We supply control-panel builders, whose fitters must be able to change a plug-in relay without undoing any wiring.
Please design an 11-pin relay socket with screw terminals.

1. Volume is 200,000 a year. Cost, assembled and tested, is at most 3.00 euros.
2. It takes IEC 60067 relays: 2.36 mm pins on a 19.05 mm circle, spigot 8 x 15 mm, key up to 2.4 mm wide between pins 1 and 11, body up to 36 mm square. The relay enters one way only and pulls out at 20 to 80 N.
3. Our wiring diagrams fix the terminals. Across the coil end: pins 10, 11, 6, 2, 1, 2. Across the other end, same direction: pins 9, 8, 7, 5, 3, 4.
4. Each terminal takes one solid 6 mm² wire or two of 2.5 mm², stripped 10 mm. It bears 0.6 Nm from a 0.8 x 4 mm blade, a 60 N screwdriver push and an 80 N pull on the 6 mm² wire. Screws stay captive.
5. Rating: 250 V, 10 A on three poles together, -40 to +70 °C, 2 kV test, IP20. Keep circuits 5 mm apart through air and along surfaces.
6. It mounts on EN 60715 35 mm rail with lips of 1 or 1.5 mm, without rattle, and releases with a screwdriver at 30 N or less. It also mounts with two M3 screws 30 mm apart, at 0.5 Nm.
7. Maximum size is 105 x 42 x 38 mm, including label and release; maximum mass 70 g.
8. It accepts our 9 mm thick plug-in modules (two 0.8 mm blades 10 mm apart, for pins 2 and 10; some have a third, crosswise between them, for pin 6) and our relay bail, at three heights 2.5 mm apart.
9. It has a removable label, at least 30 x 7 mm.
10. We mould, stamp, machine, weld, die cast, plate, print and assemble. Suppliers offer extrusion, heat treatment, fasteners, springs, sintering, rubber and circuit boards.

The designer's answer:

**Twelve terminals in 42 mm**

Width is the first problem. Twelve terminals in one row would get 3.5 mm each, less than two 2.5 mm² wires side by side. So I put six at each end, which the diagrams ask for anyway, with the relay between.

The clamp then decides the pitch. A screw with a pressure washer takes one wire on each side of its shank: 3 + 2 x 1.78 = 6.6 mm, and with a 0.7 mm partition 7.3 mm. Six of those make 44 mm, too wide. Drilled brass pillars are narrower, but 2.4 million machined blocks a year fight the cost limit, and their screw tips turn directly on the wire. I choose a rising cage: the wire lies under a fixed tongue, the screw presses on top of the tongue, and the cage climbs and squeezes the wire from below. A cage 3.5 mm wide inside, with 0.7 mm walls, is 4.9 mm outside. Its pocket is 5.45 mm, the pitch 6.15 mm and the body 38 mm wide.

Two 2.5 mm² wires measure 3.56 mm across, so one enters about 0.5 mm above the other and the clamp presses them level. The wire stop lies 11.4 mm behind the end face and the entry panel is sunk 1.4 mm, which leaves exactly the 10 mm of bare wire.

Along the body I allow 15 mm for the coil row, 10.8 mm for the module, 41 mm for the relay seat and 10.7 mm for the far row: 77.5 mm.

**Paths that have to cross**

The terminal order and the module's blades force crossings. The coil paths, pins 2 and 10, must pass those of pins 1 and 11, and path 3 must pass path 4. A circuit board would cross them neatly, but it still needs tongues and contacts soldered on, and a 6 mm track in 70 µm copper (0.42 mm²) has about twice the resistance of 3.5 mm² of brass. I use brass strip 1 mm thick and 3.5 mm wide, which carries 10 / 3.5 = 2.9 A/mm². Where it narrows to 3 mm it carries 3.3.

The strips run at two levels, with undersides at 11.7 and 18.2 mm above the mounting face. Between a lower strip's top and an upper one's underside there is 18.2 - 12.7 = 5.5 mm. The coil terminals stay low, so their clamps do too; the other nine are high. Path 6 has to pass the spigot, whose tube ends at 10.6 mm, so it dips to the base floor at 4.7 mm. Walls hanging from the housing separate neighbouring strips.

**Gripping the relay**

Could each strip form its own contact? Bronze throughout would save a weld but roughly double the resistance. Brass throughout fails as a spring: at equal deflection stress grows with thickness, and the 350 MPa I expect in a 0.6 mm leaf would become about 580 in 1 mm brass. So a U clip of 0.6 mm phosphor bronze is laser welded to each brass strip, and both are tinned afterwards.

The clip's waist is about 1.3 mm wide, so a 2.36 mm pin spreads each leaf by 0.53 mm. That exceeds the pin's 0.22 mm of side play in its 2.8 mm hole, so both leaves always touch. I estimate 5.5 N a leaf. With friction of 0.25, pull-out is 11 x 2 x 5.5 x 0.25 = 30 N. One clip shape serves all eleven pins; a 0.4 mm version serves the three module blades.

The keyed bore takes the spigot before the pins arrive. Posts on the base carry the push of insertion, and ribs in the housing hold the strips down when the relay is pulled.

**The clamp under a screwdriver**

At 0.6 Nm an M3 screw gives about 0.6 / (0.2 x 0.003) = 1,000 N; with less friction I allow 1,400 N. The cage is folded from steel strip, its ends lapped over the top and tapped together: 1.4 mm of steel, or 2.8 turns. Case hardening must follow; it isn't in the model yet. Skirts 3.2 mm deep close the entry as the cage climbs. At its full 3.6 mm of travel only 0.4 mm is left below, so a wire cannot slip in under the cage.

With an open clamp, the screwdriver's push bends the tongue. The screw stands 2.6 mm in front of the supported shoulders, so the stress is 60 x 2.6 / (3.3 x 1² / 6) = 284 MPa. Half-hard brass has a proof stress near 360, so I specify that temper.

A 4.2 mm rim in the well keeps the 4.6 mm head captive yet passes the 4 mm blade. On loosening, the head bears on this rim and drives the cage down. At the bottom the thread runs out onto a plain point and the screw spins, so it cannot force the base off.

**Holding two thicknesses of rail**

One lip goes behind a fixed hook, the other behind a sliding latch. A moulded spring finger would lose force over years at 70 °C, so I use a separate acetal latch with a steel spring. With 0.4 mm wire, 1.8 mm mean diameter and 17 working coils, the rate is 80,000 x 0.4⁴ / (8 x 1.8³ x 17) = 2.6 N/mm. Compressed from 14.5 to 12 mm it gives 6.5 N, and after 2.5 mm of release 13 N.

Both slots are at least 1.6 mm high, with wedges at their roots. A 1 mm lip holds the latch about 0.4 mm off its stop and a 1.5 mm lip about 0.9 mm, so the spring always presses on the rail. Pulled out fully, the nose clears a 35 mm rail's edge by at least 0.4 mm.

For panel mounting, two holes 30 mm apart take the M3 screws. At 0.5 Nm each screw pulls about 830 N, and on bare nylon I expect local stresses over 100 MPa, close to or beyond what it bears when moist. So a flanged steel sleeve in each hole, 4.4 mm outside and 3.4 mm inside, carries the pull from the screw's head to the panel. Its 6.1 mm² bear 830 / 6.1 = 136 MPa, or about 190 MPa at the 1,170 N that less friction gives. The flange stands 0.1 mm clear of the nylon, and the sleeve ends level with the feet.

**Making and closing it**

The body is two mouldings in flame-retardant PA6 with 30 % glass, which suits the heat and the live parts. Every pocket inside the housing opens downward, so one core forms the inside; slides form the wire entries, side windows and bail holes. Walls are 0.9 to 1.2 mm in most places, to save mass, with 0.5° of draft. The base snaps in with six barbs, without screws.

Strips, clips and cages come from progressive dies. Latch and label are moulded. The screws, cold headed to my drawing, the turned panel sleeves and the spring are bought.

1. Weld the clips to the strips and tin them.
2. Run a screw into each cage and push the pair onto its tongue.
3. Lay the strips in the upturned housing, the upper one of each crossing first.
4. Slide the latch into the base and insert the spring from below.
5. Snap the base in, press the two sleeves in from above until they are level with the feet, then press the label into its two dovetail grooves.

**Check against the brief**

- Cost: not costed. Parts, assembly and testing must be priced against 3.00 euros before release. Folded cages, common clips and snap assembly serve it.
- Relay fit: met. At its floor the bore is still 8.28 mm wide and the keyway 2.48 mm. There are 18.2 mm from the axis to the module's space.
- Pull-out: to be tested; estimate 30 N.
- Terminal order, wire sizes, strip length and captive screws: met for bare wires. Two 2.5 mm² wires with ferrules do not fit.
- Torque and wire pull: to be tested. At 1,400 N I expect the cage floor to take a slight permanent set, and beside the thread the inner lap has only 0.15 mm of steel at its free end. Both need a strength sum first, and thicker strip if it fails.
- Screwdriver push: met at 284 MPa only with brass near the typical 360; a softer coil could yield, so the strip drawings must set a minimum proof stress above 284 MPa.
- 10 A, temperature range and 2 kV: to be tested. I estimate 1.5 W lost with three poles loaded.
- Spacing: missed at the relay's own pins, which stand only 3.0 mm apart on their standard circle. No socket can widen that gap, so do you accept it there? Missed too at modules with a third blade, which stands less than 5 - 0.4 = 4.6 mm from the coil blades. Would you allow that or change the module? Elsewhere to be tested. It is 5.5 mm at the crossings, and I estimate no less around the walls. From an outer tongue through its entry to the socket's side it is only about 4.1 mm, too little for 400 V, and from relay pins 2 and 10 to the panel screws' heads 4.4 mm. Both stay open: does your 5 mm also hold toward outside metal? If so, the outer entries and screw seats must change.
- IP20: met. The widest ways to live metal are the 4.8 mm wells and the 4.2 x 5.4 mm entries, too narrow for the 12 mm test finger.
- Rail: met for both lips, which are held under spring load and so don't rattle. Release is to be tested; the spring asks 13 N, plus friction. Grip along the rail is only about 4 N, so a vertical rail needs end stops. In a rail 7.5 mm deep the panel sleeves leave 3 mm for the heads of the rail's own screws, so a sleeve cannot stand over a higher head.
- Panel screws: met. The steel sleeves carry each screw's 830 N to the panel at 136 MPa, or 190 with less friction, past the nylon; such steel yields at about 300. The pair adds cost and 2.3 g. Their hold in the housing is to be tested: each hole is at most 0.04 mm tighter than its sleeve, over only 2.3 mm, and on a rail nothing else keeps the sleeves in while the relay is out. Moulding tolerance can use up that grip, so the holes need crush ribs.
- Size: met, 91.5 x 38 x 33.8 mm with label fitted and latch pulled.
- Mass: missed, 80 g against 70 g. The channel walls, thick strips, steel cages and panel sleeves cost the difference. They serve the spacing, current, torque and panel mounting you ask for, so would you accept 80 g?
- Modules and bail: positions met, with clips 10 mm apart, 9.2 mm of room and bail holes in 2.5 mm steps; blade grip to be tested.
- Label: met, 33.6 x 8.6 mm.

design.py (build123d, millimetres) builds the pieces and their assembly, and ends with product, the parts list, where each made piece names the folder of its shop programs. Its other words: bodies: what moves as one, the first standing still; joins: how the copies of a body hold; joints: a tree, each at 0 in the pose drawn; stops: copies that meet at the end of a range; couples: gears, screws, belts and cables; springs: their two ends; order: each copy with the way it comes from, and how far; show: about six seconds of the product at work; stands: false if it is held, hung or bolted down; mounted: what a wall, door or bench holds; yearly: how many are made in a year; spec: the ratings, loads, sizes and flows of such a product; tools: tool points with their payload.

FILE: design.py
"""11-pin relay socket with rising-cage terminals, 10 A 250 V. The coil end is at x = 0."""
from math import radians, tan

from build123d import *


# Body
LENGTH, WIDTH, HEIGHT, DECK = 77.5, 38, 33.5, 26.8
WALL, DRAFT, EDGE, PLAY = 1.2, 0.5, 0.4, 0.1
COIL_ROW, FAR_ROW = 15, 66.8  # inner faces of the two raised rows
CHANNEL, CHANNEL_Z, LEDGE_Z, DECK_X = (18.3, 25), 24.3, 25.7, 25.8
GUIDE_Y, GUIDE_W, GUIDE_OUT = 12.2, 7.6, 1.6  # module guides behind the coil row
SLIT_END, SLIT_W = 29.5, 1.4
MODULE_X, MODULE_Y, MODULE_HOLE = 22, 5, (1.2, 3.4)
RECESS_X, RECESS_W, RECESS_Z = 58.2, 21.2, 25.3
KEY_X, KEY_GRID, KEY_HOLE, KEY_DEPTH = 62.5, (3.7, 8.3), (1.8, 2), 2
PORT_Y, PORT, PORT_DEPTH = -11.9, (4, 9.3), 4.5
NOTCH_X, NOTCH_Y, SEAT_D, SEAT_Z = 34.8, 15, 5.8, 23  # M3 panel screws, ISO 1207 or 4762
SLEEVE_HOLE, SLEEVE_D, SLEEVE_BORE, SLEEVE_L, SLEEVE_RIM = 4.7, 4.4, 3.4, 23.6, (5.5, 0.5)  # the rim stays 0.1 above its seat
NOTCH_BOSS, SEAT_BOSS, BACKING_D, BACKING_Y = 6, 8.4, 7.6, 14.7
BAIL_OUTLINE = [(37.5, DECK), (37.5, 18.8), (39.5, 14.1), (42.7, 14.1), (42.7, DECK)]
BAIL_Y, BAIL_X, BAIL_Z, BAIL_STEP, BAIL_HOLE, BAIL_DEPTH = 18, 41, 14.4, 2.5, (2.8, 1.5), 1
WINDOWS, WINDOW = [(11.8, 1.8), (44, 5.3), (65.8, 1.8)], (4, 2)  # x and sill of each

# Rail foot: EN 60715, 35 mm hat rail with lips of 1 or 1.5; wedges at the roots of hook and nose take up the difference
RAIL, RAIL_Z, LIP_GAP, GRIP = (21.6, 57.1), 3.5, 1.6, 1.5
HOOK_W, HOOK_WEDGE, NOSE_WEDGE = 35, (0.3, 0.7), 0.7

# Relay seat: IEC 60067 11-pin base, pins 2.36 on 19.05, spigot 8 x 15 with a key up to 2.4 wide
CENTRE, PINS, PIN_CIRCLE, PIN_HOLE = Vector(44, 0), 11, 19.05, 2.8
COLLAR_D, COLLAR_H, BORE, BORE_DEPTH, KEYWAY_W, KEYWAY_R = 3.8, 0.4, 8.55, 15.3, 2.75, 5.8

# Terminals: IEC 60999-1, solid 6 mm2 or 2 x 2.5 mm2; depths count from the end face
PITCH, SCREW_X, WELL_D = 6.15, 6.3, 4.8
LOW_SILL, HIGH_SILL, OPENING = 7.9, 14.4, 3.8  # floors of the open cages, and the room above them
ENTRY_W, ENTRY_H, ENTRY_Z, PANEL_X, PANEL_W, RIB_TOP = 4.2, 5.4, {LOW_SILL: 7.2, HIGH_SILL: 13}, 1.4, 4.9, 32.6
DOVETAIL, DOVETAIL_Y, DOVETAIL_Z = (1.1, 2, 0.3, 1), 1.5 * PITCH, 25  # mouth, root, neck, depth
POCKET_L, POCKET_W, PARTITION_Z, RIB, RIM_D = 5.6, 5.45, 6.2, 0.9, 4.2  # the rim passes a 0.8 x 4 blade
FRONT_WALL, BACK_WALL, WIRE_STOP, PARTITION_END = 2.35, 9.7, 11.4, {1: 12.8, -1: 16}
CAGE_L, CAGE_INSIDE, CAGE_T, CAGE_R, CAGE_LAP = 4.8, 3.5, 0.7, 0.35, 0.05
RIDGE_L, RIDGE_W, RIDGE_H, RIDGE_X = 1, 0.8, 0.2, 1.2  # embossed across the cage's floor to bite the wire
THREAD, LEAD, SCREW_L, HEAD_D, HEAD_H, DRIVE_SLOT = 3, 0.5, 6.5, 4.6, 2, (0.8, 1)
POINT_D, POINT_L, SCREW_LIFT = 2.3, 0.8, 1.1
WIRE_D = 1.8

# Contact strips of half-hard CuZn30, 3.5 mm2 for 10 A; clips of hard CuSn6 (C5191), proof stress 530 MPa or more
STRIP_T, BEND_R, TRACK, NARROW, TONGUE_X, SHOULDER_W, PAD_R = 1, 1.2, 3.5, 3, 2.8, 4.9, 8.3
CLIP_ROOT, CLIP_TIP, CLIP_FLOOR, CLIP_FLARE = 2.8, 2.2, 1.2, (0.75, 1.3)
PIN_CLIP, MODULE_CLIP = (0.6, 1.2, 12.4), (0.4, 0.2, 9.7)  # thickness, waist and height, for a 2.36 pin and a 0.8 blade
START_X = 21.3  # a timer module's third blade, in the slit

# Base, latch and tag
FLOOR_Z, RIM_Z, POST_D, POST_R, PEDESTAL_W = RAIL_Z + WALL, 7.1, 1.6, 10, 5
BEARERS_X = (19.6, 58.2)  # over the inner ends of the feet
BARBS = [(3.2, 0.75), (2.8, 0.5), (3.2, 0.75)]  # width and reach, less where the notch stiffens the wall
LATCH_W, FLANGE_W, LATCH_Z, FLANGE_Z, GATE_W = 8.6, 11, 0.2, 1.3, 13.8
LOOP_OUT, LOOP_TOP, LOOP_BAR, LOOP_END = 4.2, 4.4, 1.5, -0.3
NOSE, NOSE_ROOT, NOSE_TIP, LATCH_TRAVEL = 2.1, 0.5, 0.15, 2.5
PEG_W, PEG_Z, FIN, FIN_W = 5.6, 2.1, (1.4, 3.9), 1
SPRING_D, SPRING_WIRE, SPRING_FITTED, SPRING_FREE, SPRING_SLOT = 2.2, 0.4, 12, 14.5, 2
TAG_L, TAG_W, TAG_T, TAG_LEG, TAG_GUSSET, TAG_RIDGE = 8.6, 33.6, 1.2, 4.5, 4, 0.1

# Sizes that follow
SIDES = (1, -1)
STANDING, HANGING = ((Align.CENTER, Align.CENTER, end) for end in (Align.MIN, Align.MAX))
INNER_W, CEILING = 5 * PITCH + POCKET_W, DECK - WALL
TONGUE_TOP = OPENING + STRIP_T  # above the sill
TONGUE_W = CAGE_INSIDE - 2 * PLAY
CAGE_W, CAGE_ROOF = CAGE_INSIDE + 2 * CAGE_T, 2 * CAGE_T + CAGE_LAP
CAGE_TOP = TONGUE_TOP + 2 * PLAY + CAGE_ROOF
SKIRT_W, SKIRT_H = CAGE_INSIDE - 2 * CAGE_R, LOW_SILL - FLOOR_Z
RAISED = OPENING - RIDGE_H - WIRE_D
POCKET_H = TONGUE_TOP + SCREW_L + HEAD_H + SCREW_LIFT
SHOULDER_X = SCREW_X + CAGE_L / 2 + 2 * PLAY
LOW, HIGH = LOW_SILL + OPENING, HIGH_SILL + OPENING  # undersides of the strips
CLIP_Z = LOW + STRIP_T
SPRING_Z, SPRING_SEAT = RAIL_Z - 3 * PLAY - SPRING_D / 2, FIN[1] + SPRING_FITTED
LANE = [(i + 0.5) * PITCH for i in range(3)]

# Each terminal: relay pin, way the wire goes in along x, y
TERMINALS = [(pin, way, (2.5 - i) * PITCH, LOW_SILL if pin in (2, 10) else HIGH_SILL)
             for way, row in ((1, (10, 11, 6, 2, 1, 2)), (-1, (9, 8, 7, 5, 3, 4))) for i, pin in enumerate(row)]
MODULE_CLIPS = {2: (MODULE_X, -MODULE_Y, 0), 6: (START_X, 0, 90), 10: (MODULE_X, MODULE_Y, 0)}  # x, y and turn


def bearing(pin):
    return 180 + (pin - 0.5) * 360 / PINS


def spoke(pin, radius):
    """The point at that radius toward a relay pin; half numbers lie between two pins."""
    return tuple(CENTRE + Vector(radius, 0).rotate(Axis.Z, bearing(pin)))[:2]


def mirrored(line):
    return [(x, -y) for x, y in line]


# Middle lines of the strips in plan, from the clip to the tongue
FAR_STOP, TUBE_R = LENGTH - WIRE_STOP, (BORE + RIB) / 2
BYPASS, BETWEEN = (6.2, 11, 15.9), (8.6, 13.4)  # y of the tracks that pass the pin circle, and of the walls between them
ROUTES = {
    3: [spoke(3, PAD_R), (41.7, -BYPASS[2]), (52.3, -BYPASS[2]), (57.2, -BYPASS[1]), (59.1, -BYPASS[1]), (60.9, -LANE[1]), (FAR_STOP, -LANE[1])],
    4: [spoke(4, PAD_R), (49, -BYPASS[1]), (52.3, -BYPASS[1]), (57.2, -BYPASS[2]), (FAR_STOP, -BYPASS[2])],
    6: [(57, 0), (19.2, 0), (16.7, LANE[0]), (WIRE_STOP, LANE[0])],
    7: [spoke(7, PAD_R), (53.6, BYPASS[0]), (57.1, BYPASS[0]), (60.2, LANE[0]), (FAR_STOP, LANE[0])],
    8: [spoke(8, PAD_R), (49, BYPASS[1]), (59.1, BYPASS[1]), (60.9, LANE[1]), (FAR_STOP, LANE[1])],
    9: [spoke(9, PAD_R), (41.7, BYPASS[2]), (FAR_STOP, BYPASS[2])],
    10: [spoke(10, PAD_R), (36.2, 9), (32.7, 9), (26.3, LANE[2]), (WIRE_STOP, LANE[2])],
    11: [(36, 2.7), (28.2, 2.7), (26.5, 8.4), (25.1, 9.8), (WIRE_STOP, 9.8)],
}
ROUTES |= {1: mirrored(ROUTES[11]), 2: mirrored(ROUTES[10]), 5: mirrored(ROUTES[7])}
TO_MODULE = [(MODULE_X, LANE[2]), (MODULE_X, MODULE_Y - NARROW / 2)]
BRANCHES = {10: [TO_MODULE], 2: [mirrored(TO_MODULE), [(MODULE_X, -MODULE_Y), (18.5, -MODULE_Y), (14, -LANE[0]), (WIRE_STOP, -LANE[0])]]}
# Square steps of a strip, from its clip on: x, and the underside after it. Crossing strips lie 5.5 apart
STEP_X = 14.1
STEPS = {1: [(31, HIGH)], 2: [], 3: [(45.7, HIGH)], 6: [(50.3, FLOOR_Z), (24.5, LOW), (STEP_X, HIGH)], 10: []}
STEPS |= {11: STEPS[1], **{pin: [(LENGTH - STEP_X, HIGH)] for pin in (4, 5, 7, 8, 9)}}

# Walls that give each strip a channel of its own, as middle lines
WALL_ROOT, NEAR_END, FAR_END = 1.25, PARTITION_END[1] - 0.5, LENGTH - PARTITION_END[-1] + 0.5
PAIRED_WALLS = [
    [spoke(10.5, TUBE_R), (33.4, 6.8), (31.7, 6.8), (26.2, 2 * PITCH), (NEAR_END, 2 * PITCH)],
    [(25.7, -1), (25.7, 2.4), (24.4, 6.7), (23.8, 7.3), (18.5, 7.3), (16, PITCH), (NEAR_END, PITCH)],
    [spoke(9.5, TUBE_R), spoke(9.5, 12.7), (37, 13.2)],
    [spoke(7.5, TUBE_R), (51.4, BETWEEN[0]), (58.1, BETWEEN[0]), (60.5, PITCH), (FAR_END, PITCH)],
    [(48, 2.1), (51.2, 2.1), (56.3, 3.6), (57.7, 2.2), (57.7, -1)],
]
WALLS = PAIRED_WALLS + [mirrored(line) for line in PAIRED_WALLS] + [
    [(25.7, 0), (CENTRE.X - KEYWAY_R, 0)], [(57.7, 0), (FAR_END, 0)],
    [(25.7, 2.4), (20.5, 2.4), (17.1, 6.6)], [(25.7, -2.4), (18, -2.4), (16, 0), (NEAR_END, 0)],
    [spoke(8.5, TUBE_R), (45.9, BETWEEN[1]), (60.1, BETWEEN[1]), (61.2, 2 * PITCH), (FAR_END, 2 * PITCH)],
    [spoke(3.5, TUBE_R), (45.9, -BETWEEN[1]), (51.3, -BETWEEN[1])],
    [(58.2, -BETWEEN[1]), (60.1, -BETWEEN[1]), (61.2, -2 * PITCH), (FAR_END, -2 * PITCH)],
]
# Cross ribs that hold the strips down against the relay's pull, each with its lower edge
CROSS_RIBS = [([(56.8, INNER_W / 2), (56.8, -BETWEEN[0])], CLIP_Z), ([(50, -BETWEEN[1]), (51.2, -BETWEEN[1]), (56, -BETWEEN[0])], CLIP_Z),
              ([(33, 6.8), (33, 12.5)], CLIP_Z), ([(33, -6.8), (33, -12.5)], CLIP_Z), ([(28.7, -4), (28.7, 4)], HIGH + STRIP_T)]


def inward(way, depth):
    """The x that lies so deep behind the end face of a row."""
    return depth if way > 0 else LENGTH - depth


def lean(height):
    return height * tan(radians(DRAFT))


def drafted(plan, z0, z1):
    """A plan extruded up or down with draft, full size at z0."""
    with BuildPart(mode=Mode.PRIVATE) as prism:
        extrude(plan, amount=z1 - z0, dir=(0, 0, 1))
        draft(prism.faces().filter_by(Plane.XY, reverse=True), Plane.XY, DRAFT if z1 > z0 else -DRAFT)
    return Pos(0, 0, z0) * prism.part


def block(x0, x1, width, z0, z1, y=0):
    with BuildSketch(mode=Mode.PRIVATE) as plan, Locations(((x0 + x1) / 2, y)):
        Rectangle(abs(x1 - x0), width)
    return drafted(plan.sketch, z0, z1)


def band(line, width):
    """A plan of even width along a middle line, mitred at its corners."""
    points = [Vector(point) for point in line]
    ways = [(b - a).normalized() for a, b in zip(points, points[1:])]
    mitres = [(a + b).rotate(Axis.Z, 90) * width / 2 / (1 + a.dot(b)) for a, b in zip(ways[:1] + ways, ways + ways[-1:])]
    with BuildSketch(mode=Mode.PRIVATE) as plan:
        Polygon([p - m for p, m in zip(points, mitres)] + [p + m for p, m in zip(points, mitres)][::-1], align=None)
    return plan.sketch


def bent(line, thickness, radius):
    """The section of a sheet that is bent along a middle line, with that inside radius."""
    with BuildSketch(mode=Mode.PRIVATE) as section:
        with BuildLine():
            FilletPolyline(line, radius=radius + thickness / 2) if len(line) > 2 else Line(line)
        trace(line_width=thickness)
    return section.sketch


def keyed_bore(wall=0):
    """The plan of the spigot's bore; its keyway lies between pins 1 and 11."""
    with BuildSketch(mode=Mode.PRIVATE) as plan, Locations(CENTRE):
        Circle(BORE / 2 + wall)
        with Locations((-KEYWAY_R / 2, 0)):
            SlotOverall(KEYWAY_R + 2 * wall, KEYWAY_W + 2 * wall)
    return plan.sketch


def notch(side, width, y=NOTCH_Y):
    """The plan of a panel screw's notch, open to the side."""
    with BuildSketch(mode=Mode.PRIVATE) as plan:
        SlotCenterPoint((NOTCH_X, side * WIDTH / 2), (NOTCH_X, side * y), width)
    return plan.sketch


def notch_boss(side):
    """The plan of the wall round a panel screw's sleeve"""
    with BuildSketch(mode=Mode.PRIVATE) as plan:
        add(notch(side, NOTCH_BOSS))
        with Locations((NOTCH_X, side * BACKING_Y)):
            Circle(BACKING_D / 2)
    return plan.sketch


def dovetail(way, side, ridge=0):
    """The plan of a tag groove in an end face, or of a tag's leg with a crush ridge on each flank."""
    mouth, root, neck, depth = DOVETAIL
    half = [(-0.5, mouth / 2), (neck, mouth / 2), ((neck + depth) / 2, (mouth + root) / 4 + ridge), (depth, root / 2)]
    corners = half + [(x, -v) for x, v in reversed(half)]
    with BuildSketch(mode=Mode.PRIVATE) as plan:
        Polygon([(inward(way, PANEL_X + x), side * DOVETAIL_Y + v) for x, v in corners], align=None)
    return plan.sketch


def side_plane(side, y):
    """An x-z sketch plane at that distance from the middle."""
    return Plane.XZ.offset(-side * y)


def housing_hollow():
    """The inside of the housing, all of it open downward"""
    front = SCREW_X - POCKET_L / 2
    with BuildPart(mode=Mode.PRIVATE) as hollow:
        add(block(WALL, LENGTH - WALL, INNER_W, 0, FLOOR_Z))
        add(block(FRONT_WALL, LENGTH - WALL, INNER_W, 0, PARTITION_Z))
        add(block(PARTITION_END[1], LENGTH - PARTITION_END[-1], INNER_W, 0, CHANNEL_Z - WALL))
        add(block(DECK_X + RIB, RECESS_X - WALL, INNER_W, 0, CEILING))
        # Cage pocket, passage for the tongue, and the room behind the pocket's back wall, where a rib holds the tongue's root down
        for _, way, y, sill in TERMINALS:
            end, roof = PARTITION_END[way] + 1, (HEIGHT if way > 0 else RECESS_Z) - WALL
            rooms = ((front, front + POCKET_L, sill + POCKET_H), (FRONT_WALL, end, sill + TONGUE_TOP), (BACK_WALL, end, roof))
            add([block(inward(way, x0), inward(way, x1), POCKET_W, 0, top, y) for x0, x1, top in rooms])
            add(block(inward(way, BACK_WALL - EDGE), inward(way, WIRE_STOP + RIB), WALL, roof, sill + TONGUE_TOP, y), mode=Mode.SUBTRACT)
        # Coring beside the recess; walls round the screw notches and behind the bail holes; floors under the openings of the deck
        for side in SIDES:
            add(block(CENTRE.X, FAR_ROW, POCKET_W, 0, CEILING, side * LANE[2]))
            keys = (KEY_GRID[0] + KEY_HOLE[0]) / 2 + RIB
            add([drafted(notch_boss(side), CEILING, 0), drafted(notch(side, SEAT_BOSS), CEILING, SEAT_Z - WALL),
                 block(NOTCH_X, BAIL_OUTLINE[-1][0] + RIB, 2 * (BAIL_DEPTH + RIB), CEILING, CLIP_Z, side * BAIL_Y),
                 block(KEY_X - keys, KEY_X + keys, KEY_HOLE[1] + 2 * RIB, CEILING, RECESS_Z - KEY_DEPTH - RIB, side * KEY_GRID[1] / 2)], mode=Mode.SUBTRACT)
        add(block(KEY_X - PORT[0] / 2 - RIB, KEY_X + PORT[0] / 2 + RIB, PORT[1] + 2 * RIB, CEILING, DECK - PORT_DEPTH - RIB, PORT_Y), mode=Mode.SUBTRACT)
        add(block(DECK_X, SLIT_END + RIB, SLIT_W + 2 * RIB, CEILING, CHANNEL_Z - WALL - RIB), mode=Mode.SUBTRACT)
        # Spigot tube, channel walls and cross ribs; the coil strips pass under two walls to the module's clips
        add(drafted(keyed_bore(RIB), CEILING, DECK - BORE_DEPTH - RIB), mode=Mode.SUBTRACT)
        for line, bottom in [(line, PARTITION_Z) for line in WALLS] + CROSS_RIBS:
            add(drafted(band(line, WALL_ROOT), CEILING, bottom), mode=Mode.SUBTRACT)
        add([drafted(band(line, NARROW + 6 * PLAY), 0, CLIP_Z) for line in (TO_MODULE, mirrored(TO_MODULE))])
    return hollow.part


def wire_entries(way):
    """Six funnels through an end wall; each ends as wide as the cage, level with its open floor and just under the tongue."""
    with BuildPart(mode=Mode.PRIVATE) as funnels:
        for _, _, y, sill in (terminal for terminal in TERMINALS if terminal[1] == way):
            for depth, z, size in ((WALL - PLAY, ENTRY_Z[sill], (ENTRY_W, ENTRY_H)), (FRONT_WALL + 2 * PLAY, sill, (CAGE_INSIDE, OPENING - PLAY))):
                with BuildSketch(Plane.YZ.offset(inward(way, depth))), Locations((y, z)):
                    Rectangle(*size, align=(Align.CENTER, Align.MIN))
            loft(ruled=True)
    return funnels.part


def side_openings(side):
    """A recess with three blind holes for the relay's bail, and three snap windows."""
    with BuildPart(mode=Mode.PRIVATE) as openings:
        with BuildSketch(side_plane(side, WIDTH / 2)):
            Polygon(BAIL_OUTLINE, align=None)
        extrude(amount=side * (WIDTH / 2 - BAIL_Y))
        with BuildSketch(side_plane(side, WIDTH / 2)), Locations([(BAIL_X, BAIL_Z + i * BAIL_STEP) for i in range(3)]):
            Polygon((-BAIL_HOLE[0] / 2, 0), (BAIL_HOLE[0] / 2, 0), (0, BAIL_HOLE[1]), align=None)
        extrude(amount=side * (WIDTH / 2 - BAIL_Y + BAIL_DEPTH))
        with BuildSketch(side_plane(side, WIDTH / 2)), Locations(WINDOWS):
            Rectangle(*WINDOW, align=(Align.CENTER, Align.MIN))
        extrude(amount=side * WALL)
    return openings.part


def make_housing():
    slope = lean(HEIGHT - LEDGE_Z)
    with BuildPart() as housing:
        add(block(0, LENGTH, WIDTH, 0, HEIGHT))
        # Deck and cross channel between the raised rows
        with BuildSketch(Plane.XZ):
            Polygon((COIL_ROW - slope, HEIGHT), (COIL_ROW, LEDGE_Z), (CHANNEL[0], LEDGE_Z), (CHANNEL[0], CHANNEL_Z),
                    (CHANNEL[1], CHANNEL_Z), (CHANNEL[1], LEDGE_Z), (DECK_X, LEDGE_Z), (DECK_X, DECK),
                    (FAR_ROW, DECK), (FAR_ROW + slope, HEIGHT), align=None)
        extrude(amount=WIDTH, both=True, mode=Mode.SUBTRACT)
        flanks = [face for face in housing.faces() if abs(face.normal_at().Y) > 0.9]
        rims = flanks + housing.faces().filter_by(Plane.XY).filter_by_position(Axis.Z, DECK - PLAY, HEIGHT + PLAY)
        ledge = housing.edges().sort_by_distance((CHANNEL[1], 0, LEDGE_Z))[0]
        fillet({ledge, *(edge for face in rims for edge in face.edges() if edge.center().Z > 1)}, EDGE)
        for side in SIDES:
            guide = block(COIL_ROW - 1, COIL_ROW + GUIDE_OUT, GUIDE_W, LEDGE_Z, HEIGHT, side * GUIDE_Y)
            add(guide.fillet(EDGE, guide.edges().filter_by_position(Axis.Z, DECK, HEIGHT + PLAY)))
        # Rail recess and the gate for the latch
        with Locations((sum(RAIL) / 2, 0)):
            Box(RAIL[1] - RAIL[0], WIDTH, 2 * RAIL_Z, mode=Mode.SUBTRACT)
        add(block(-1, WALL + PLAY, GATE_W, 0, FLOOR_Z), mode=Mode.SUBTRACT)
        # End faces: sunk panels between ribs with bevelled tops, wire entries, tag grooves
        for _, way, y, sill in TERMINALS:
            panel = block(inward(way, -1), inward(way, PANEL_X), PANEL_W, HEIGHT, FLOOR_Z, y)
            sloping_sill = Plane((inward(way, PANEL_X), y, ENTRY_Z[sill]), z_dir=(-way, 0, 2))
            add(split(panel, sloping_sill, mode=Mode.PRIVATE), mode=Mode.SUBTRACT)
        for way in SIDES:
            with BuildSketch(Plane.XZ):
                brow = ((0, RIB_TOP - 2 * EDGE), (2 * EDGE, RIB_TOP), (PANEL_X - PLAY, RIB_TOP), (PANEL_X + 2 * PLAY, HEIGHT), (0, HEIGHT))
                Polygon([(inward(way, depth), z) for depth, z in brow], align=None)
            extrude(amount=(5 * PITCH + PANEL_W + PLAY) / 2, both=True, mode=Mode.SUBTRACT)
            add(wire_entries(way), mode=Mode.SUBTRACT)
            add([drafted(dovetail(way, side), HEIGHT, DOVETAIL_Z) for side in SIDES], mode=Mode.SUBTRACT)
        # Screwdriver wells, each ending in a rim that keeps its screw in
        for _, way, y, sill in TERMINALS:
            depth = HEIGHT - sill - POCKET_H
            with Locations((inward(way, SCREW_X), y, HEIGHT)):
                Cone(WELL_D / 2 - lean(depth), WELL_D / 2, depth - RIB, align=HANGING, mode=Mode.SUBTRACT)
                with Locations((0, 0, RIB - depth)):
                    CounterSinkHole(RIM_D / 2, WELL_D / 2 - lean(depth), RIB)
        # Relay seat: collared pin holes round the keyed bore
        with Locations(CENTRE + (0, 0, DECK + COLLAR_H / 2)), PolarLocations(PIN_CIRCLE / 2, PINS):
            Cone(COLLAR_D / 2, COLLAR_D / 2 - COLLAR_H / 3, COLLAR_H)
            Hole(PIN_HOLE / 2, WALL + COLLAR_H)
        fillet(housing.edges().filter_by(GeomType.CIRCLE).filter_by_position(Axis.Z, DECK + COLLAR_H - 0.01, DECK + COLLAR_H + 0.01), 1.5 * PLAY)
        add(drafted(keyed_bore(), DECK, DECK - BORE_DEPTH), mode=Mode.SUBTRACT)
        chamfer([edge for edge in housing.edges().filter_by(Plane.XY) if (edge.center() - CENTRE - (0, 0, DECK)).length < KEYWAY_R + PLAY], 2 * PLAY)
        # Holes that grip the panel screws' sleeves at their lower ends, and seats for the heads
        with Locations([(NOTCH_X, side * NOTCH_Y, SEAT_Z) for side in SIDES]):
            Cone(SLEEVE_HOLE / 2 - lean(SEAT_Z), SLEEVE_HOLE / 2, SEAT_Z, align=HANGING, mode=Mode.SUBTRACT)
        add([drafted(notch(side, SEAT_D), DECK, SEAT_Z) for side in SIDES], mode=Mode.SUBTRACT)
        # Module openings and slit in the channel; recess with its five blind openings
        add(block(CHANNEL[0], SLIT_END, SLIT_W, DECK, CHANNEL_Z - WALL), mode=Mode.SUBTRACT)
        with Locations((MODULE_X, 0, CHANNEL_Z)), GridLocations(0, 2 * MODULE_Y, 1, 2):
            Box(*MODULE_HOLE, 2 * WALL, mode=Mode.SUBTRACT)
        add(block(RECESS_X, FAR_ROW - EDGE, RECESS_W, DECK, RECESS_Z), mode=Mode.SUBTRACT)
        with Locations((KEY_X, 0, RECESS_Z)), GridLocations(*KEY_GRID, 2, 2):
            Box(*KEY_HOLE, 2 * KEY_DEPTH, mode=Mode.SUBTRACT)
        add(block(KEY_X - PORT[0] / 2, KEY_X + PORT[0] / 2, PORT[1], DECK, DECK - PORT_DEPTH, PORT_Y), mode=Mode.SUBTRACT)
        add([side_openings(side) for side in SIDES], mode=Mode.SUBTRACT)
        add(housing_hollow(), mode=Mode.SUBTRACT)
        # Peg that ends the latch's outward travel
        add(block(2 * PLAY, WALL, PEG_W, FLOOR_Z, PEG_Z))
    return housing.part


def latch_grooves():
    """The two grooves of the latch's T-slot, drafted toward the coil end."""
    flare, inner, outer = lean(RAIL[0]), LATCH_W / 2 - 2 * PLAY, FLANGE_W / 2 + 1.5 * PLAY
    height, middle = RAIL_Z - FLANGE_Z + PLAY + 2 * flare, (FLANGE_Z + RAIL_Z) / 2
    return [Plane.YZ * block(side * inner, side * (outer + flare), height, 0, RAIL[0] + PLAY, middle) for side in SIDES]


def lip_slot(side):
    """Half of the slot for the rail's lip behind the fixed hook, with a wedge at its root, drafted toward the side."""
    run, rise = HOOK_WEDGE
    with BuildSketch(mode=Mode.PRIVATE) as mouth:
        Polygon((-2 * GRIP, -LIP_GAP), (-run, -LIP_GAP), (0, rise - LIP_GAP), (0, 0), (-2 * GRIP, 0), align=None)
        offset(amount=lean(WIDTH / 2) + PLAY / 10, kind=Kind.INTERSECTION)
    return Pos(RAIL[1], 0, RAIL_Z) * (Plane.XZ * drafted(mouth.sketch, -side * WIDTH / 2, 0))


def make_base():
    """Closes the housing, carries strips and cages and holds the rail."""
    end, width, guide = WALL + PLAY, INNER_W - 2 * PLAY, GATE_W - 2 * PLAY
    with BuildPart() as base:
        # Tray whose rim lengthens the creepage path to the rail and the windows
        with BuildSketch() as plan:
            with Locations((LENGTH / 2, 0)):
                Rectangle(LENGTH - 2 * end, width)
            add([notch(side, BACKING_D, BACKING_Y) for side in SIDES], mode=Mode.SUBTRACT)
        extrude(amount=RIM_Z, taper=DRAFT)
        with BuildSketch(mode=Mode.PRIVATE) as tray:
            add(plan.sketch)
            offset(amount=-RIB, kind=Kind.INTERSECTION)
        add(drafted(tray.sketch, RIM_Z, FLOOR_Z), mode=Mode.SUBTRACT)
        with Locations((0, 0, FLOOR_Z), (LENGTH, 0, FLOOR_Z)):
            Box(2 * TONGUE_X, WIDTH, RIM_Z, align=STANDING, mode=Mode.SUBTRACT)
        with Locations((NOTCH_X, 0, PARTITION_Z - PLAY)):  # lower round the notches, under the housing's walls
            Box(2 * BACKING_D, 2 * BACKING_Y + 1, RIM_Z, align=STANDING, mode=Mode.SUBTRACT)
        # Rail recess, cored feet, fixed hook
        add(block(*RAIL, WIDTH, 0, RAIL_Z), mode=Mode.SUBTRACT)
        for x0, x1 in ((end, RAIL[0]), (RAIL[1], LENGTH - end)):
            add(block(x0 + WALL, x1 - WALL, width - 2 * WALL, 0, RAIL_Z), mode=Mode.SUBTRACT)
        with BuildSketch(Plane.XZ), Locations((RAIL[1], 0)):
            Polygon((0, 0), (EDGE, 0), (EDGE, RAIL_Z), (-GRIP, RAIL_Z), (-GRIP, RIB), align=None)
        extrude(amount=HOOK_W / 2, both=True)
        # T-slot of the latch, the gap for the housing's peg, and the fin that seats the spring and stops the latch
        add(block(PLAY, RAIL[0] - PLAY, guide, FLOOR_Z, 0))
        add(block(-1, RAIL[0] + 1, LATCH_W + 4 * PLAY, 0, RAIL_Z), mode=Mode.SUBTRACT)
        add([*latch_grooves(), lip_slot(1), lip_slot(-1)], mode=Mode.SUBTRACT)
        add(block(-1, end, PEG_W + 4 * PLAY, FLOOR_Z, RAIL_Z), mode=Mode.SUBTRACT)
        add(block(*FIN, FIN_W, RAIL_Z, SPRING_Z - SPRING_D / 2 + 2 * PLAY))
        # Barbs, whose catching faces lie on the windows' sills
        for side in SIDES:
            for (x, sill), (breadth, reach) in zip(WINDOWS, BARBS):
                with BuildSketch(Plane((x, side * (width / 2 - lean(sill)), sill), x_dir=(0, side, 0), z_dir=(side, 0, 0))):
                    Polygon((-0.2, 0), (reach, 0), (reach, 0.5), (-0.2, WINDOW[1] - 3 * PLAY), align=None)
                extrude(amount=breadth / 2, both=True)
        # Behind each cage a pedestal bears the tongue's shoulders and stops the wire; the high cages stand on ribs when open
        for _, way, y, sill in TERMINALS:
            top = sill + OPENING
            add(block(inward(way, SHOULDER_X - PLAY / 2), inward(way, WIRE_STOP + RIB), PEDESTAL_W + 2 * lean(top - FLOOR_Z), FLOOR_Z, top, y))
            add(block(inward(way, SCREW_X), inward(way, WIRE_STOP), CAGE_INSIDE, top, FLOOR_Z, y), mode=Mode.SUBTRACT)
            if sill == HIGH_SILL:
                add(block(inward(way, TONGUE_X), inward(way, WIRE_STOP + PLAY), RIB, FLOOR_Z, sill - SKIRT_H, y))
        # Bearers that pass the relay's push from the channel walls to the feet, ribs that meet the partitions, a post under each clip
        add([block(x - RIB, x + RIB, width - RIB, FLOOR_Z, PARTITION_Z) for x in BEARERS_X])
        add([block(inward(way, TONGUE_X), inward(way, WIRE_STOP), WALL, FLOOR_Z, PARTITION_Z - PLAY, i * PITCH) for way in SIDES for i in range(-2, 3)])
        with BuildSketch(Plane.XY.offset(FLOOR_Z)), Locations([spoke(pin, POST_R) for pin in ROUTES] + [at[:2] for at in MODULE_CLIPS.values()]):
            Circle(POST_D / 2)
        extrude(amount=LOW - FLOOR_Z, taper=DRAFT)
    return base.part


def strip_plan(pin):
    """A strip from above: its track, its branches, and straight tongues with shoulders behind the cage."""
    with BuildSketch(mode=Mode.PRIVATE) as plan:
        add(band(ROUTES[pin], NARROW if pin in (2, 6, 10) else TRACK))
        if pin == 6:  # narrow only between the clips of pins 5 and 7
            add(band([CENTRE, *ROUTES[pin][1:]], TRACK))
        for line in BRANCHES.get(pin, []):
            add(band(line, NARROW))
        for _, way, y, _ in (terminal for terminal in TERMINALS if terminal[0] == pin):
            for depth, width in ((TONGUE_X, TONGUE_W), (SHOULDER_X, SHOULDER_W)):
                add(band([(inward(way, depth), y), (inward(way, WIRE_STOP + RIB), y)], width))
    return plan.sketch


def strip_line(pin):
    """A strip's middle line from the side, from the clip's end to the tongue's tip."""
    bounds = strip_plan(pin).bounding_box()
    start, tip = sorted((bounds.min.X, bounds.max.X), key=lambda x: abs(x - CENTRE.X))
    places, levels = [start, *(x for x, _ in STEPS[pin]), tip], [LOW, *(z for _, z in STEPS[pin])]
    return [(x, z + STRIP_T / 2) for i, z in enumerate(levels) for x in places[i:i + 2]]


def make_strip(pin):
    """A flat brass link from a clip to its terminal"""
    with BuildPart() as strip:
        with BuildSketch(Plane.XZ):
            add(bent(strip_line(pin), STRIP_T, BEND_R))
        extrude(amount=WIDTH / 2, both=True)
        extrude(strip_plan(pin), amount=DECK, dir=(0, 0, 1), mode=Mode.INTERSECT)
    return strip.part


def clip_line(thickness, waist, height):
    """A clip's middle line from tip to tip: flare, waist, floor, waist, flare."""
    neck, (out, up) = (waist + thickness) / 2, CLIP_FLARE
    half = [(CLIP_FLOOR / 2 + 2.5 * thickness, thickness / 2), (neck, height - up), (neck + out, height)]
    return [(-x, z) for x, z in reversed(half)] + half


def make_clip(thickness, waist, height):
    """A U whose two tapered leaves press on a pin or blade with their rolled faces; its floor is welded to a strip"""
    with BuildPart() as clip:
        with BuildSketch(Plane.XZ):
            add(bent(clip_line(thickness, waist, height), thickness, 2 * thickness))
        extrude(amount=CLIP_ROOT / 2, both=True)
        with BuildSketch(Plane.YZ):
            Polygon((CLIP_ROOT / 2, height / 2), (CLIP_ROOT / 2, height + thickness), (CLIP_TIP / 2, height + thickness), align=None)
            mirror(about=Plane.YZ)
        extrude(amount=height, both=True, mode=Mode.SUBTRACT)
    return clip.part


def cage_lines():
    """Middle lines of the cage: round the wire from the inner end of the strip to the outer, and from skirt to skirt."""
    y, x, floor, top = (CAGE_W - CAGE_T) / 2, (CAGE_L + CAGE_T) / 2 + CAGE_R, -CAGE_T / 2, CAGE_TOP - CAGE_T / 2
    under = top - CAGE_T - CAGE_LAP
    return ([(CAGE_INSIDE / 2 - PLAY, under), (-y, under), (-y, floor), (y, floor), (y, top), (PLAY - CAGE_W / 2, top)],
            [(-x, -SKIRT_H), (-x, floor), (x, floor), (x, -SKIRT_H)])


def make_cage():
    """Folded from strip and tapped through its lapped ends. Two skirts stiffen the floor, and whichever is in front
    shuts the entry under the rising cage. Origin on its floor"""
    with BuildPart() as cage:
        for plane, line, width in zip((Plane.YZ, Plane.XZ), cage_lines(), (CAGE_L, SKIRT_W)):
            with BuildSketch(plane):
                add(bent(line, CAGE_T, CAGE_R))
            extrude(amount=width / 2, both=True)
        for z, mode in ((0, Mode.ADD), (-CAGE_T, Mode.SUBTRACT)):
            with BuildSketch(Plane.XY.offset(z)), GridLocations(2 * RIDGE_X, 0, 2, 1):
                Rectangle(RIDGE_W + 2 * RIDGE_H, RIDGE_L + 2 * RIDGE_H)
            extrude(amount=RIDGE_H, taper=45, mode=mode)
        with Locations((0, 0, CAGE_TOP)):
            Hole(THREAD / 2, CAGE_ROOF + PLAY)
    return cage.part


def make_screw():
    """Slotted M3 clamp screw; origin at its plain point, on which it spins free when the cage is fully open"""
    with BuildPart() as screw:
        with BuildSketch(Plane.XZ) as half:
            Polygon((0, 0), (POINT_D / 2, 0), (POINT_D / 2, POINT_L - 0.3), (THREAD / 2, POINT_L), (THREAD / 2, SCREW_L),
                    (HEAD_D / 2, SCREW_L), (HEAD_D / 2, SCREW_L + HEAD_H), (0, SCREW_L + HEAD_H), align=None)
            fillet(half.vertices().group_by(Axis.X)[-1], 0.2)
        revolve(axis=Axis.Z)
        with Locations((0, 0, SCREW_L + HEAD_H)):
            Box(HEAD_D, DRIVE_SLOT[0], 2 * DRIVE_SLOT[1], mode=Mode.SUBTRACT)
    return screw.part


def make_sleeve():
    """Carries a panel screw's pull from its head to the panel; origin at its lower end"""
    with BuildPart() as sleeve:
        Cylinder(SLEEVE_D / 2, SLEEVE_L, align=STANDING)
        with Locations((0, 0, SLEEVE_L)):
            Cylinder(SLEEVE_RIM[0] / 2, SLEEVE_RIM[1], align=HANGING)
        Cylinder(SLEEVE_BORE / 2, SLEEVE_L, align=STANDING, mode=Mode.SUBTRACT)
    return sleeve.part


def fin_groove():
    """The groove in the latch, open through its nose, by which the base's fin reaches the spring's trough"""
    return [block(start, RAIL[0] + NOSE + 1, FIN_W + 3 * PLAY, RAIL_Z, bottom) for start, bottom in ((FIN[1], SPRING_Z - SPRING_D / 2), (RAIL[0], 0))]


def spring_slot():
    """The funnel in the latch's underside through which the spring is snapped in"""
    lips, flare = SPRING_Z - SPRING_D / 4, 12
    with BuildPart(mode=Mode.PRIVATE) as slot:
        with BuildSketch(Plane.XY.offset(lips)), Locations((FIN[0], 0)):
            Rectangle(SPRING_SEAT - FIN[0], SPRING_SLOT, align=(Align.MIN, Align.CENTER))
        extrude(amount=-lips, taper=-flare)
    return slot.part


def make_latch():
    top, nose, root, lip = RAIL_Z - 2.5 * PLAY, RAIL[0] + NOSE, RAIL[0] + NOSE_ROOT, RAIL_Z - LIP_GAP
    with BuildPart() as latch:
        # Loop, slider and ramped nose, whose wedge meets the rail's edge before the latch meets its stop
        with BuildSketch(Plane.XZ):
            Polygon((-LOOP_OUT, LATCH_Z), (RAIL[0] + 1.5 * PLAY, LATCH_Z), (nose, lip - NOSE_TIP), (nose, lip), (root + NOSE_WEDGE, lip), (root, top),
                    (-0.5, top), (LOOP_BAR - LOOP_OUT, LOOP_TOP), (-LOOP_OUT, LOOP_TOP), align=None)
        extrude(amount=LATCH_W / 2, both=True)
        with BuildSketch(Plane.XY.offset(LATCH_Z)), Locations((-LOOP_OUT, 0)):
            RectangleRounded(2 * nose, LATCH_W, 0.8, align=(Align.MIN, Align.CENTER))
        extrude(amount=LOOP_TOP, taper=DRAFT, mode=Mode.INTERSECT)
        add(block(PLAY, RAIL[0], FLANGE_W, FLANGE_Z, top))
        for end, bottom in ((LOOP_END, 0), (WALL + LATCH_TRAVEL, PEG_Z - 2 * PLAY)):  # the loop's eye, and the recess for the peg
            add(block(LOOP_BAR - LOOP_OUT, end, LATCH_W - 2 * WALL, LOOP_TOP, bottom), mode=Mode.SUBTRACT)
        # Trough for the spring
        trough = block(FIN[0], SPRING_SEAT, SPRING_D + 3 * PLAY, top, SPRING_Z - SPRING_D / 4)
        add([trough, spring_slot(), *fin_groove()], mode=Mode.SUBTRACT)
    return latch.part


def make_spring():
    with BuildPart() as spring:
        with BuildSketch():
            Circle(SPRING_D / 2)
            Circle(SPRING_D / 2 - SPRING_WIRE, mode=Mode.SUBTRACT)
        extrude(amount=SPRING_FITTED)
    return spring.part


def make_tag():
    edge = LENGTH - PANEL_X + PLAY
    with BuildPart() as tag:
        with BuildSketch(Plane.XY.offset(RIB_TOP)), Locations((edge + TAG_L / 2, 0)):
            RectangleRounded(TAG_L, TAG_W, EDGE)
        extrude(amount=TAG_T, taper=DRAFT)
        # Dovetail legs, tight over their ridges, with gussets under the plate
        for side in SIDES:
            add(drafted(dovetail(-1, side, TAG_RIDGE), HEIGHT, RIB_TOP - TAG_LEG))
            with BuildSketch(side_plane(side, DOVETAIL_Y)), Locations((edge, RIB_TOP)):
                Polygon((0, 0), (0, -TAG_GUSSET), (TAG_GUSSET, 0), align=None)
            extrude(amount=RIB / 2, both=True)
    return tag.part


if __name__ == "__main__":
    cage, screw, pin_clip, module_clip = make_cage(), make_screw(), make_clip(*PIN_CLIP), make_clip(*MODULE_CLIP)
    sleeve = make_sleeve()
    clamps = [Pos(inward(way, SCREW_X), y, sill) for _, way, y, sill in TERMINALS]
    assembly = Compound(children=[
        Location() * make_housing(),  # Housing-1
        Location() * make_base(),  # Base-1
        Location() * make_strip(1),  # Contact strip 1-1
        Location() * make_strip(2),  # Contact strip 2-1
        Location() * make_strip(3),  # Contact strip 3-1
        Location() * make_strip(4),  # Contact strip 4-1
        Location() * make_strip(5),  # Contact strip 5-1
        Location() * make_strip(6),  # Contact strip 6-1
        Location() * make_strip(7),  # Contact strip 7-1
        Location() * make_strip(8),  # Contact strip 8-1
        Location() * make_strip(9),  # Contact strip 9-1
        Location() * make_strip(10),  # Contact strip 10-1
        Location() * make_strip(11),  # Contact strip 11-1
        *[Location((*spoke(pin, PIN_CIRCLE / 2), CLIP_Z), (0, 0, bearing(pin))) * pin_clip for pin in sorted(ROUTES)],  # Pin clip
        *[Location((x, y, CLIP_Z), (0, 0, turn)) * module_clip for x, y, turn in MODULE_CLIPS.values()],  # Module clip
        *[place * Pos(0, 0, RAISED) * cage for place in clamps],  # Cage
        *[place * Pos(0, 0, TONGUE_TOP) * screw for place in clamps],  # Clamp screw
        Location() * make_latch(),  # Rail latch-1
        Location((FIN[1], 0, SPRING_Z), (0, 90, 0)) * make_spring(),  # Latch spring-1
        Location() * make_tag(),  # Label tag-1
        *[Location((NOTCH_X, side * NOTCH_Y, 0)) * sleeve for side in SIDES],  # Panel sleeve
    ])

CLAMPS = list(enumerate(TERMINALS, 1))
CLIPS = [(f"Pin clip-{pin}", pin) for pin in ROUTES] + [(f"Module clip-{n}", pin) for n, pin in enumerate(MODULE_CLIPS, 1)]
OPEN, SHUT = -360 * RAISED / LEAD, 360 * WIRE_D / LEAD


def strip_steps(pin):
    """A strip gets its clips; its cages, each with its screw run in, are pushed onto the tongues; then it goes into its channel."""
    steps = [{"put": [f"Contact strip {pin}-1"]}, {"put": [clip for clip, own in CLIPS if own == pin], "from": [0, 0, 1], "travel": 15}]
    for n, (own, way, _, _) in CLAMPS:
        if own == pin:
            steps += [{"group": f"clamp {n}", "steps": [{"put": [f"Cage-{n}"]}, {"put": [f"Clamp screw-{n}"], "from": [0, 0, 1], "travel": 15}]},
                      {"put": [f"@clamp {n}"], "from": [-way, 0, 0], "travel": 10}]
    return [{"group": f"path {pin}", "steps": steps}, {"put": [f"@path {pin}"], "from": [0, 0, -1], "travel": 35}]


product = {
    "name": "11-pin relay socket",
    "yearly": 200000,
    "pieces": {
        "Housing": {"folder": "housing", "material": "PA6-GF30 V0", "finish": "#26262a plastic"},
        "Base": {"folder": "base", "material": "PA6-GF30 V0", "finish": "#26262a plastic"},
        **{f"Contact strip {pin}": {"folder": f"strip_{pin}", "material": "brass C260", "finish": "tin"} for pin in sorted(ROUTES)},
        "Pin clip": {"folder": "pin_clip", "material": "phosphor bronze", "finish": "tin"},
        "Module clip": {"folder": "module_clip", "material": "phosphor bronze", "finish": "tin"},
        "Cage": {"folder": "cage", "material": "steel DC01", "finish": "zinc steel",
                 "threads": [{"male": False, "d": THREAD, "pitch": LEAD, "from": [0, 0, CAGE_TOP], "to": [0, 0, CAGE_TOP - CAGE_ROOF]}]},
        "Clamp screw": {"folder": "screw", "material": "bolt steel 23MnB4", "finish": "zinc steel",
                        "threads": [{"male": True, "d": THREAD, "pitch": LEAD, "from": [0, 0, POINT_L], "to": [0, 0, SCREW_L - LEAD]}]},
        "Rail latch": {"folder": "latch", "material": "acetal (POM)", "finish": "#e9e8de plastic"},
        "Latch spring": {"folder": "spring", "material": "spring steel", "finish": "steel"},  # its wire comes zinc coated
        "Label tag": {"folder": "tag", "material": "PA6 V0", "finish": "#f1f1ea plastic"},
        "Panel sleeve": {"folder": "sleeve", "material": "bolt steel 23MnB4", "finish": "zinc steel"},
    },
    "bodies": {"frame": ["Housing-1"], "latch": ["Rail latch-1"],
               **{f"screw {n}": [f"Clamp screw-{n}"] for n, _ in CLAMPS}, **{f"cage {n}": [f"Cage-{n}"] for n, _ in CLAMPS}},
    "joins": [["Base-1", "Housing-1", "snap"], ["Label tag-1", "Housing-1", "press"],
              ["Panel sleeve-1", "Housing-1", "press"], ["Panel sleeve-2", "Housing-1", "press"],
              *[[clip, f"Contact strip {pin}-1", "weld"] for clip, pin in CLIPS]],  # laser spot welds
    "joints": [
        {"name": "latch", "type": "slide", "on": "frame", "moves": "latch", "at": [FIN[1], 0, SPRING_Z], "axis": [-1, 0, 0], "range": [0, LATCH_TRAVEL]},
        # A screw can also lift to the rim of its well, and at the open end it leaves the thread and spins on
        *[{"name": f"screw {n}", "type": "hinge", "on": "frame", "moves": f"screw {n}", "at": [inward(way, SCREW_X), y, sill + TONGUE_TOP + SCREW_L],
           "axis": [0, 0, -1], "range": [OPEN, SHUT]} for n, (_, way, y, sill) in CLAMPS],
        *[{"name": f"cage {n}", "type": "slide", "on": "frame", "moves": f"cage {n}", "at": [inward(way, SCREW_X), y, sill + RAISED],
           "axis": [0, 0, 1], "range": [-RAISED, WIRE_D]} for n, (_, way, y, sill) in CLAMPS],
    ],
    "couples": [{"follows": f"cage {n}", "drive": f"screw {n}", "ratio": LEAD / 360, "between": [f"Cage-{n}", f"Clamp screw-{n}"]} for n, _ in CLAMPS],
    "stops": [
        {"joint": "latch", "at": 0, "between": ["Rail latch-1", "Base-1"]},
        {"joint": "latch", "at": LATCH_TRAVEL, "between": ["Rail latch-1", "Housing-1"]},
        *[{"joint": f"cage {n}", "at": -RAISED, "between": [f"Cage-{n}", "Base-1"]} for n, _ in CLAMPS],
        *[{"joint": f"cage {n}", "at": WIRE_D, "between": [f"Cage-{n}", f"Contact strip {pin}-1"]} for n, (pin, *_) in CLAMPS],
    ],
    "springs": [{"copy": "Latch spring-1", "from": ["frame", [FIN[1], 0, SPRING_Z]], "to": ["latch", [SPRING_SEAT, 0, SPRING_Z]]}],
    "order": [
        {"put": ["Housing-1"]},
        *[step for pin in (1, 3, 5, 7, 9, 11, 2, 4, 8, 10, 6) for step in strip_steps(pin)],
        {"group": "foot", "steps": [{"put": ["Base-1"]}, {"put": ["Rail latch-1"], "from": [-1, 0, 0], "travel": 30},
                                    {"put": ["Latch spring-1"], "from": [0, 0, -1], "travel": 10}]},
        {"put": ["@foot"], "from": [0, 0, -1], "travel": 25},
        {"put": ["Panel sleeve-1", "Panel sleeve-2"], "from": [0, 0, 1], "travel": 30},
        {"put": ["Label tag-1"], "from": [0, 0, 1], "travel": 10},
    ],
    "show": [
        {"move": {"latch": LATCH_TRAVEL}, "seconds": 1}, {"move": {"latch": 0}, "seconds": 0.5},
        *[{"move": {f"screw {n}": angle for n, _ in CLAMPS}, "seconds": 2.2} for angle in (OPEN, SHUT)],
    ],
    "stands": False,
    "mounted": ["Base-1"],
    "spec": {
        "size": [LOOP_OUT + LENGTH - PANEL_X + TAG_L, WIDTH, HEIGHT], "grams": 80,
        "volts": 250, "amps": 10, "hz": 50, "ka": 1, "watts_lost": 1.5, "ip": 20,  # three poles loaded, behind the panel's 10 A fuses
        "mates": [["Base-1", "DIN foot", [sum(RAIL) / 2, 0, RAIL_Z], [0, 0, 1]], ["Housing-1", "relay socket 11", [CENTRE.X, 0, DECK + COLLAR_H], [0, 0, 1]]],
        # With the latch pulled, the socket first tilts off its fixed hook
        "swap": {"pull": [0, 0, 1], "grip": "Housing-1", "release": "latch", "live": False, "tools": True},
        # Rated torque, a screwdriver's push, and the IEC 60999-1 pull on a 6 mm2 wire
        "loads": [{"joint": "screw 1", "newton_metres": 0.6}, {"on": "Clamp screw-2", "newtons": 60, "way": [0, 0, -1]},
                  {"on": "Cage-2", "newtons": 80, "way": [-1, 0, 0]}],
        "work": [{"drive": "screw 1", "by": "hand", "out": "cage 1", "travel": RAISED + WIRE_D, "newtons": 1400}],
    },
}
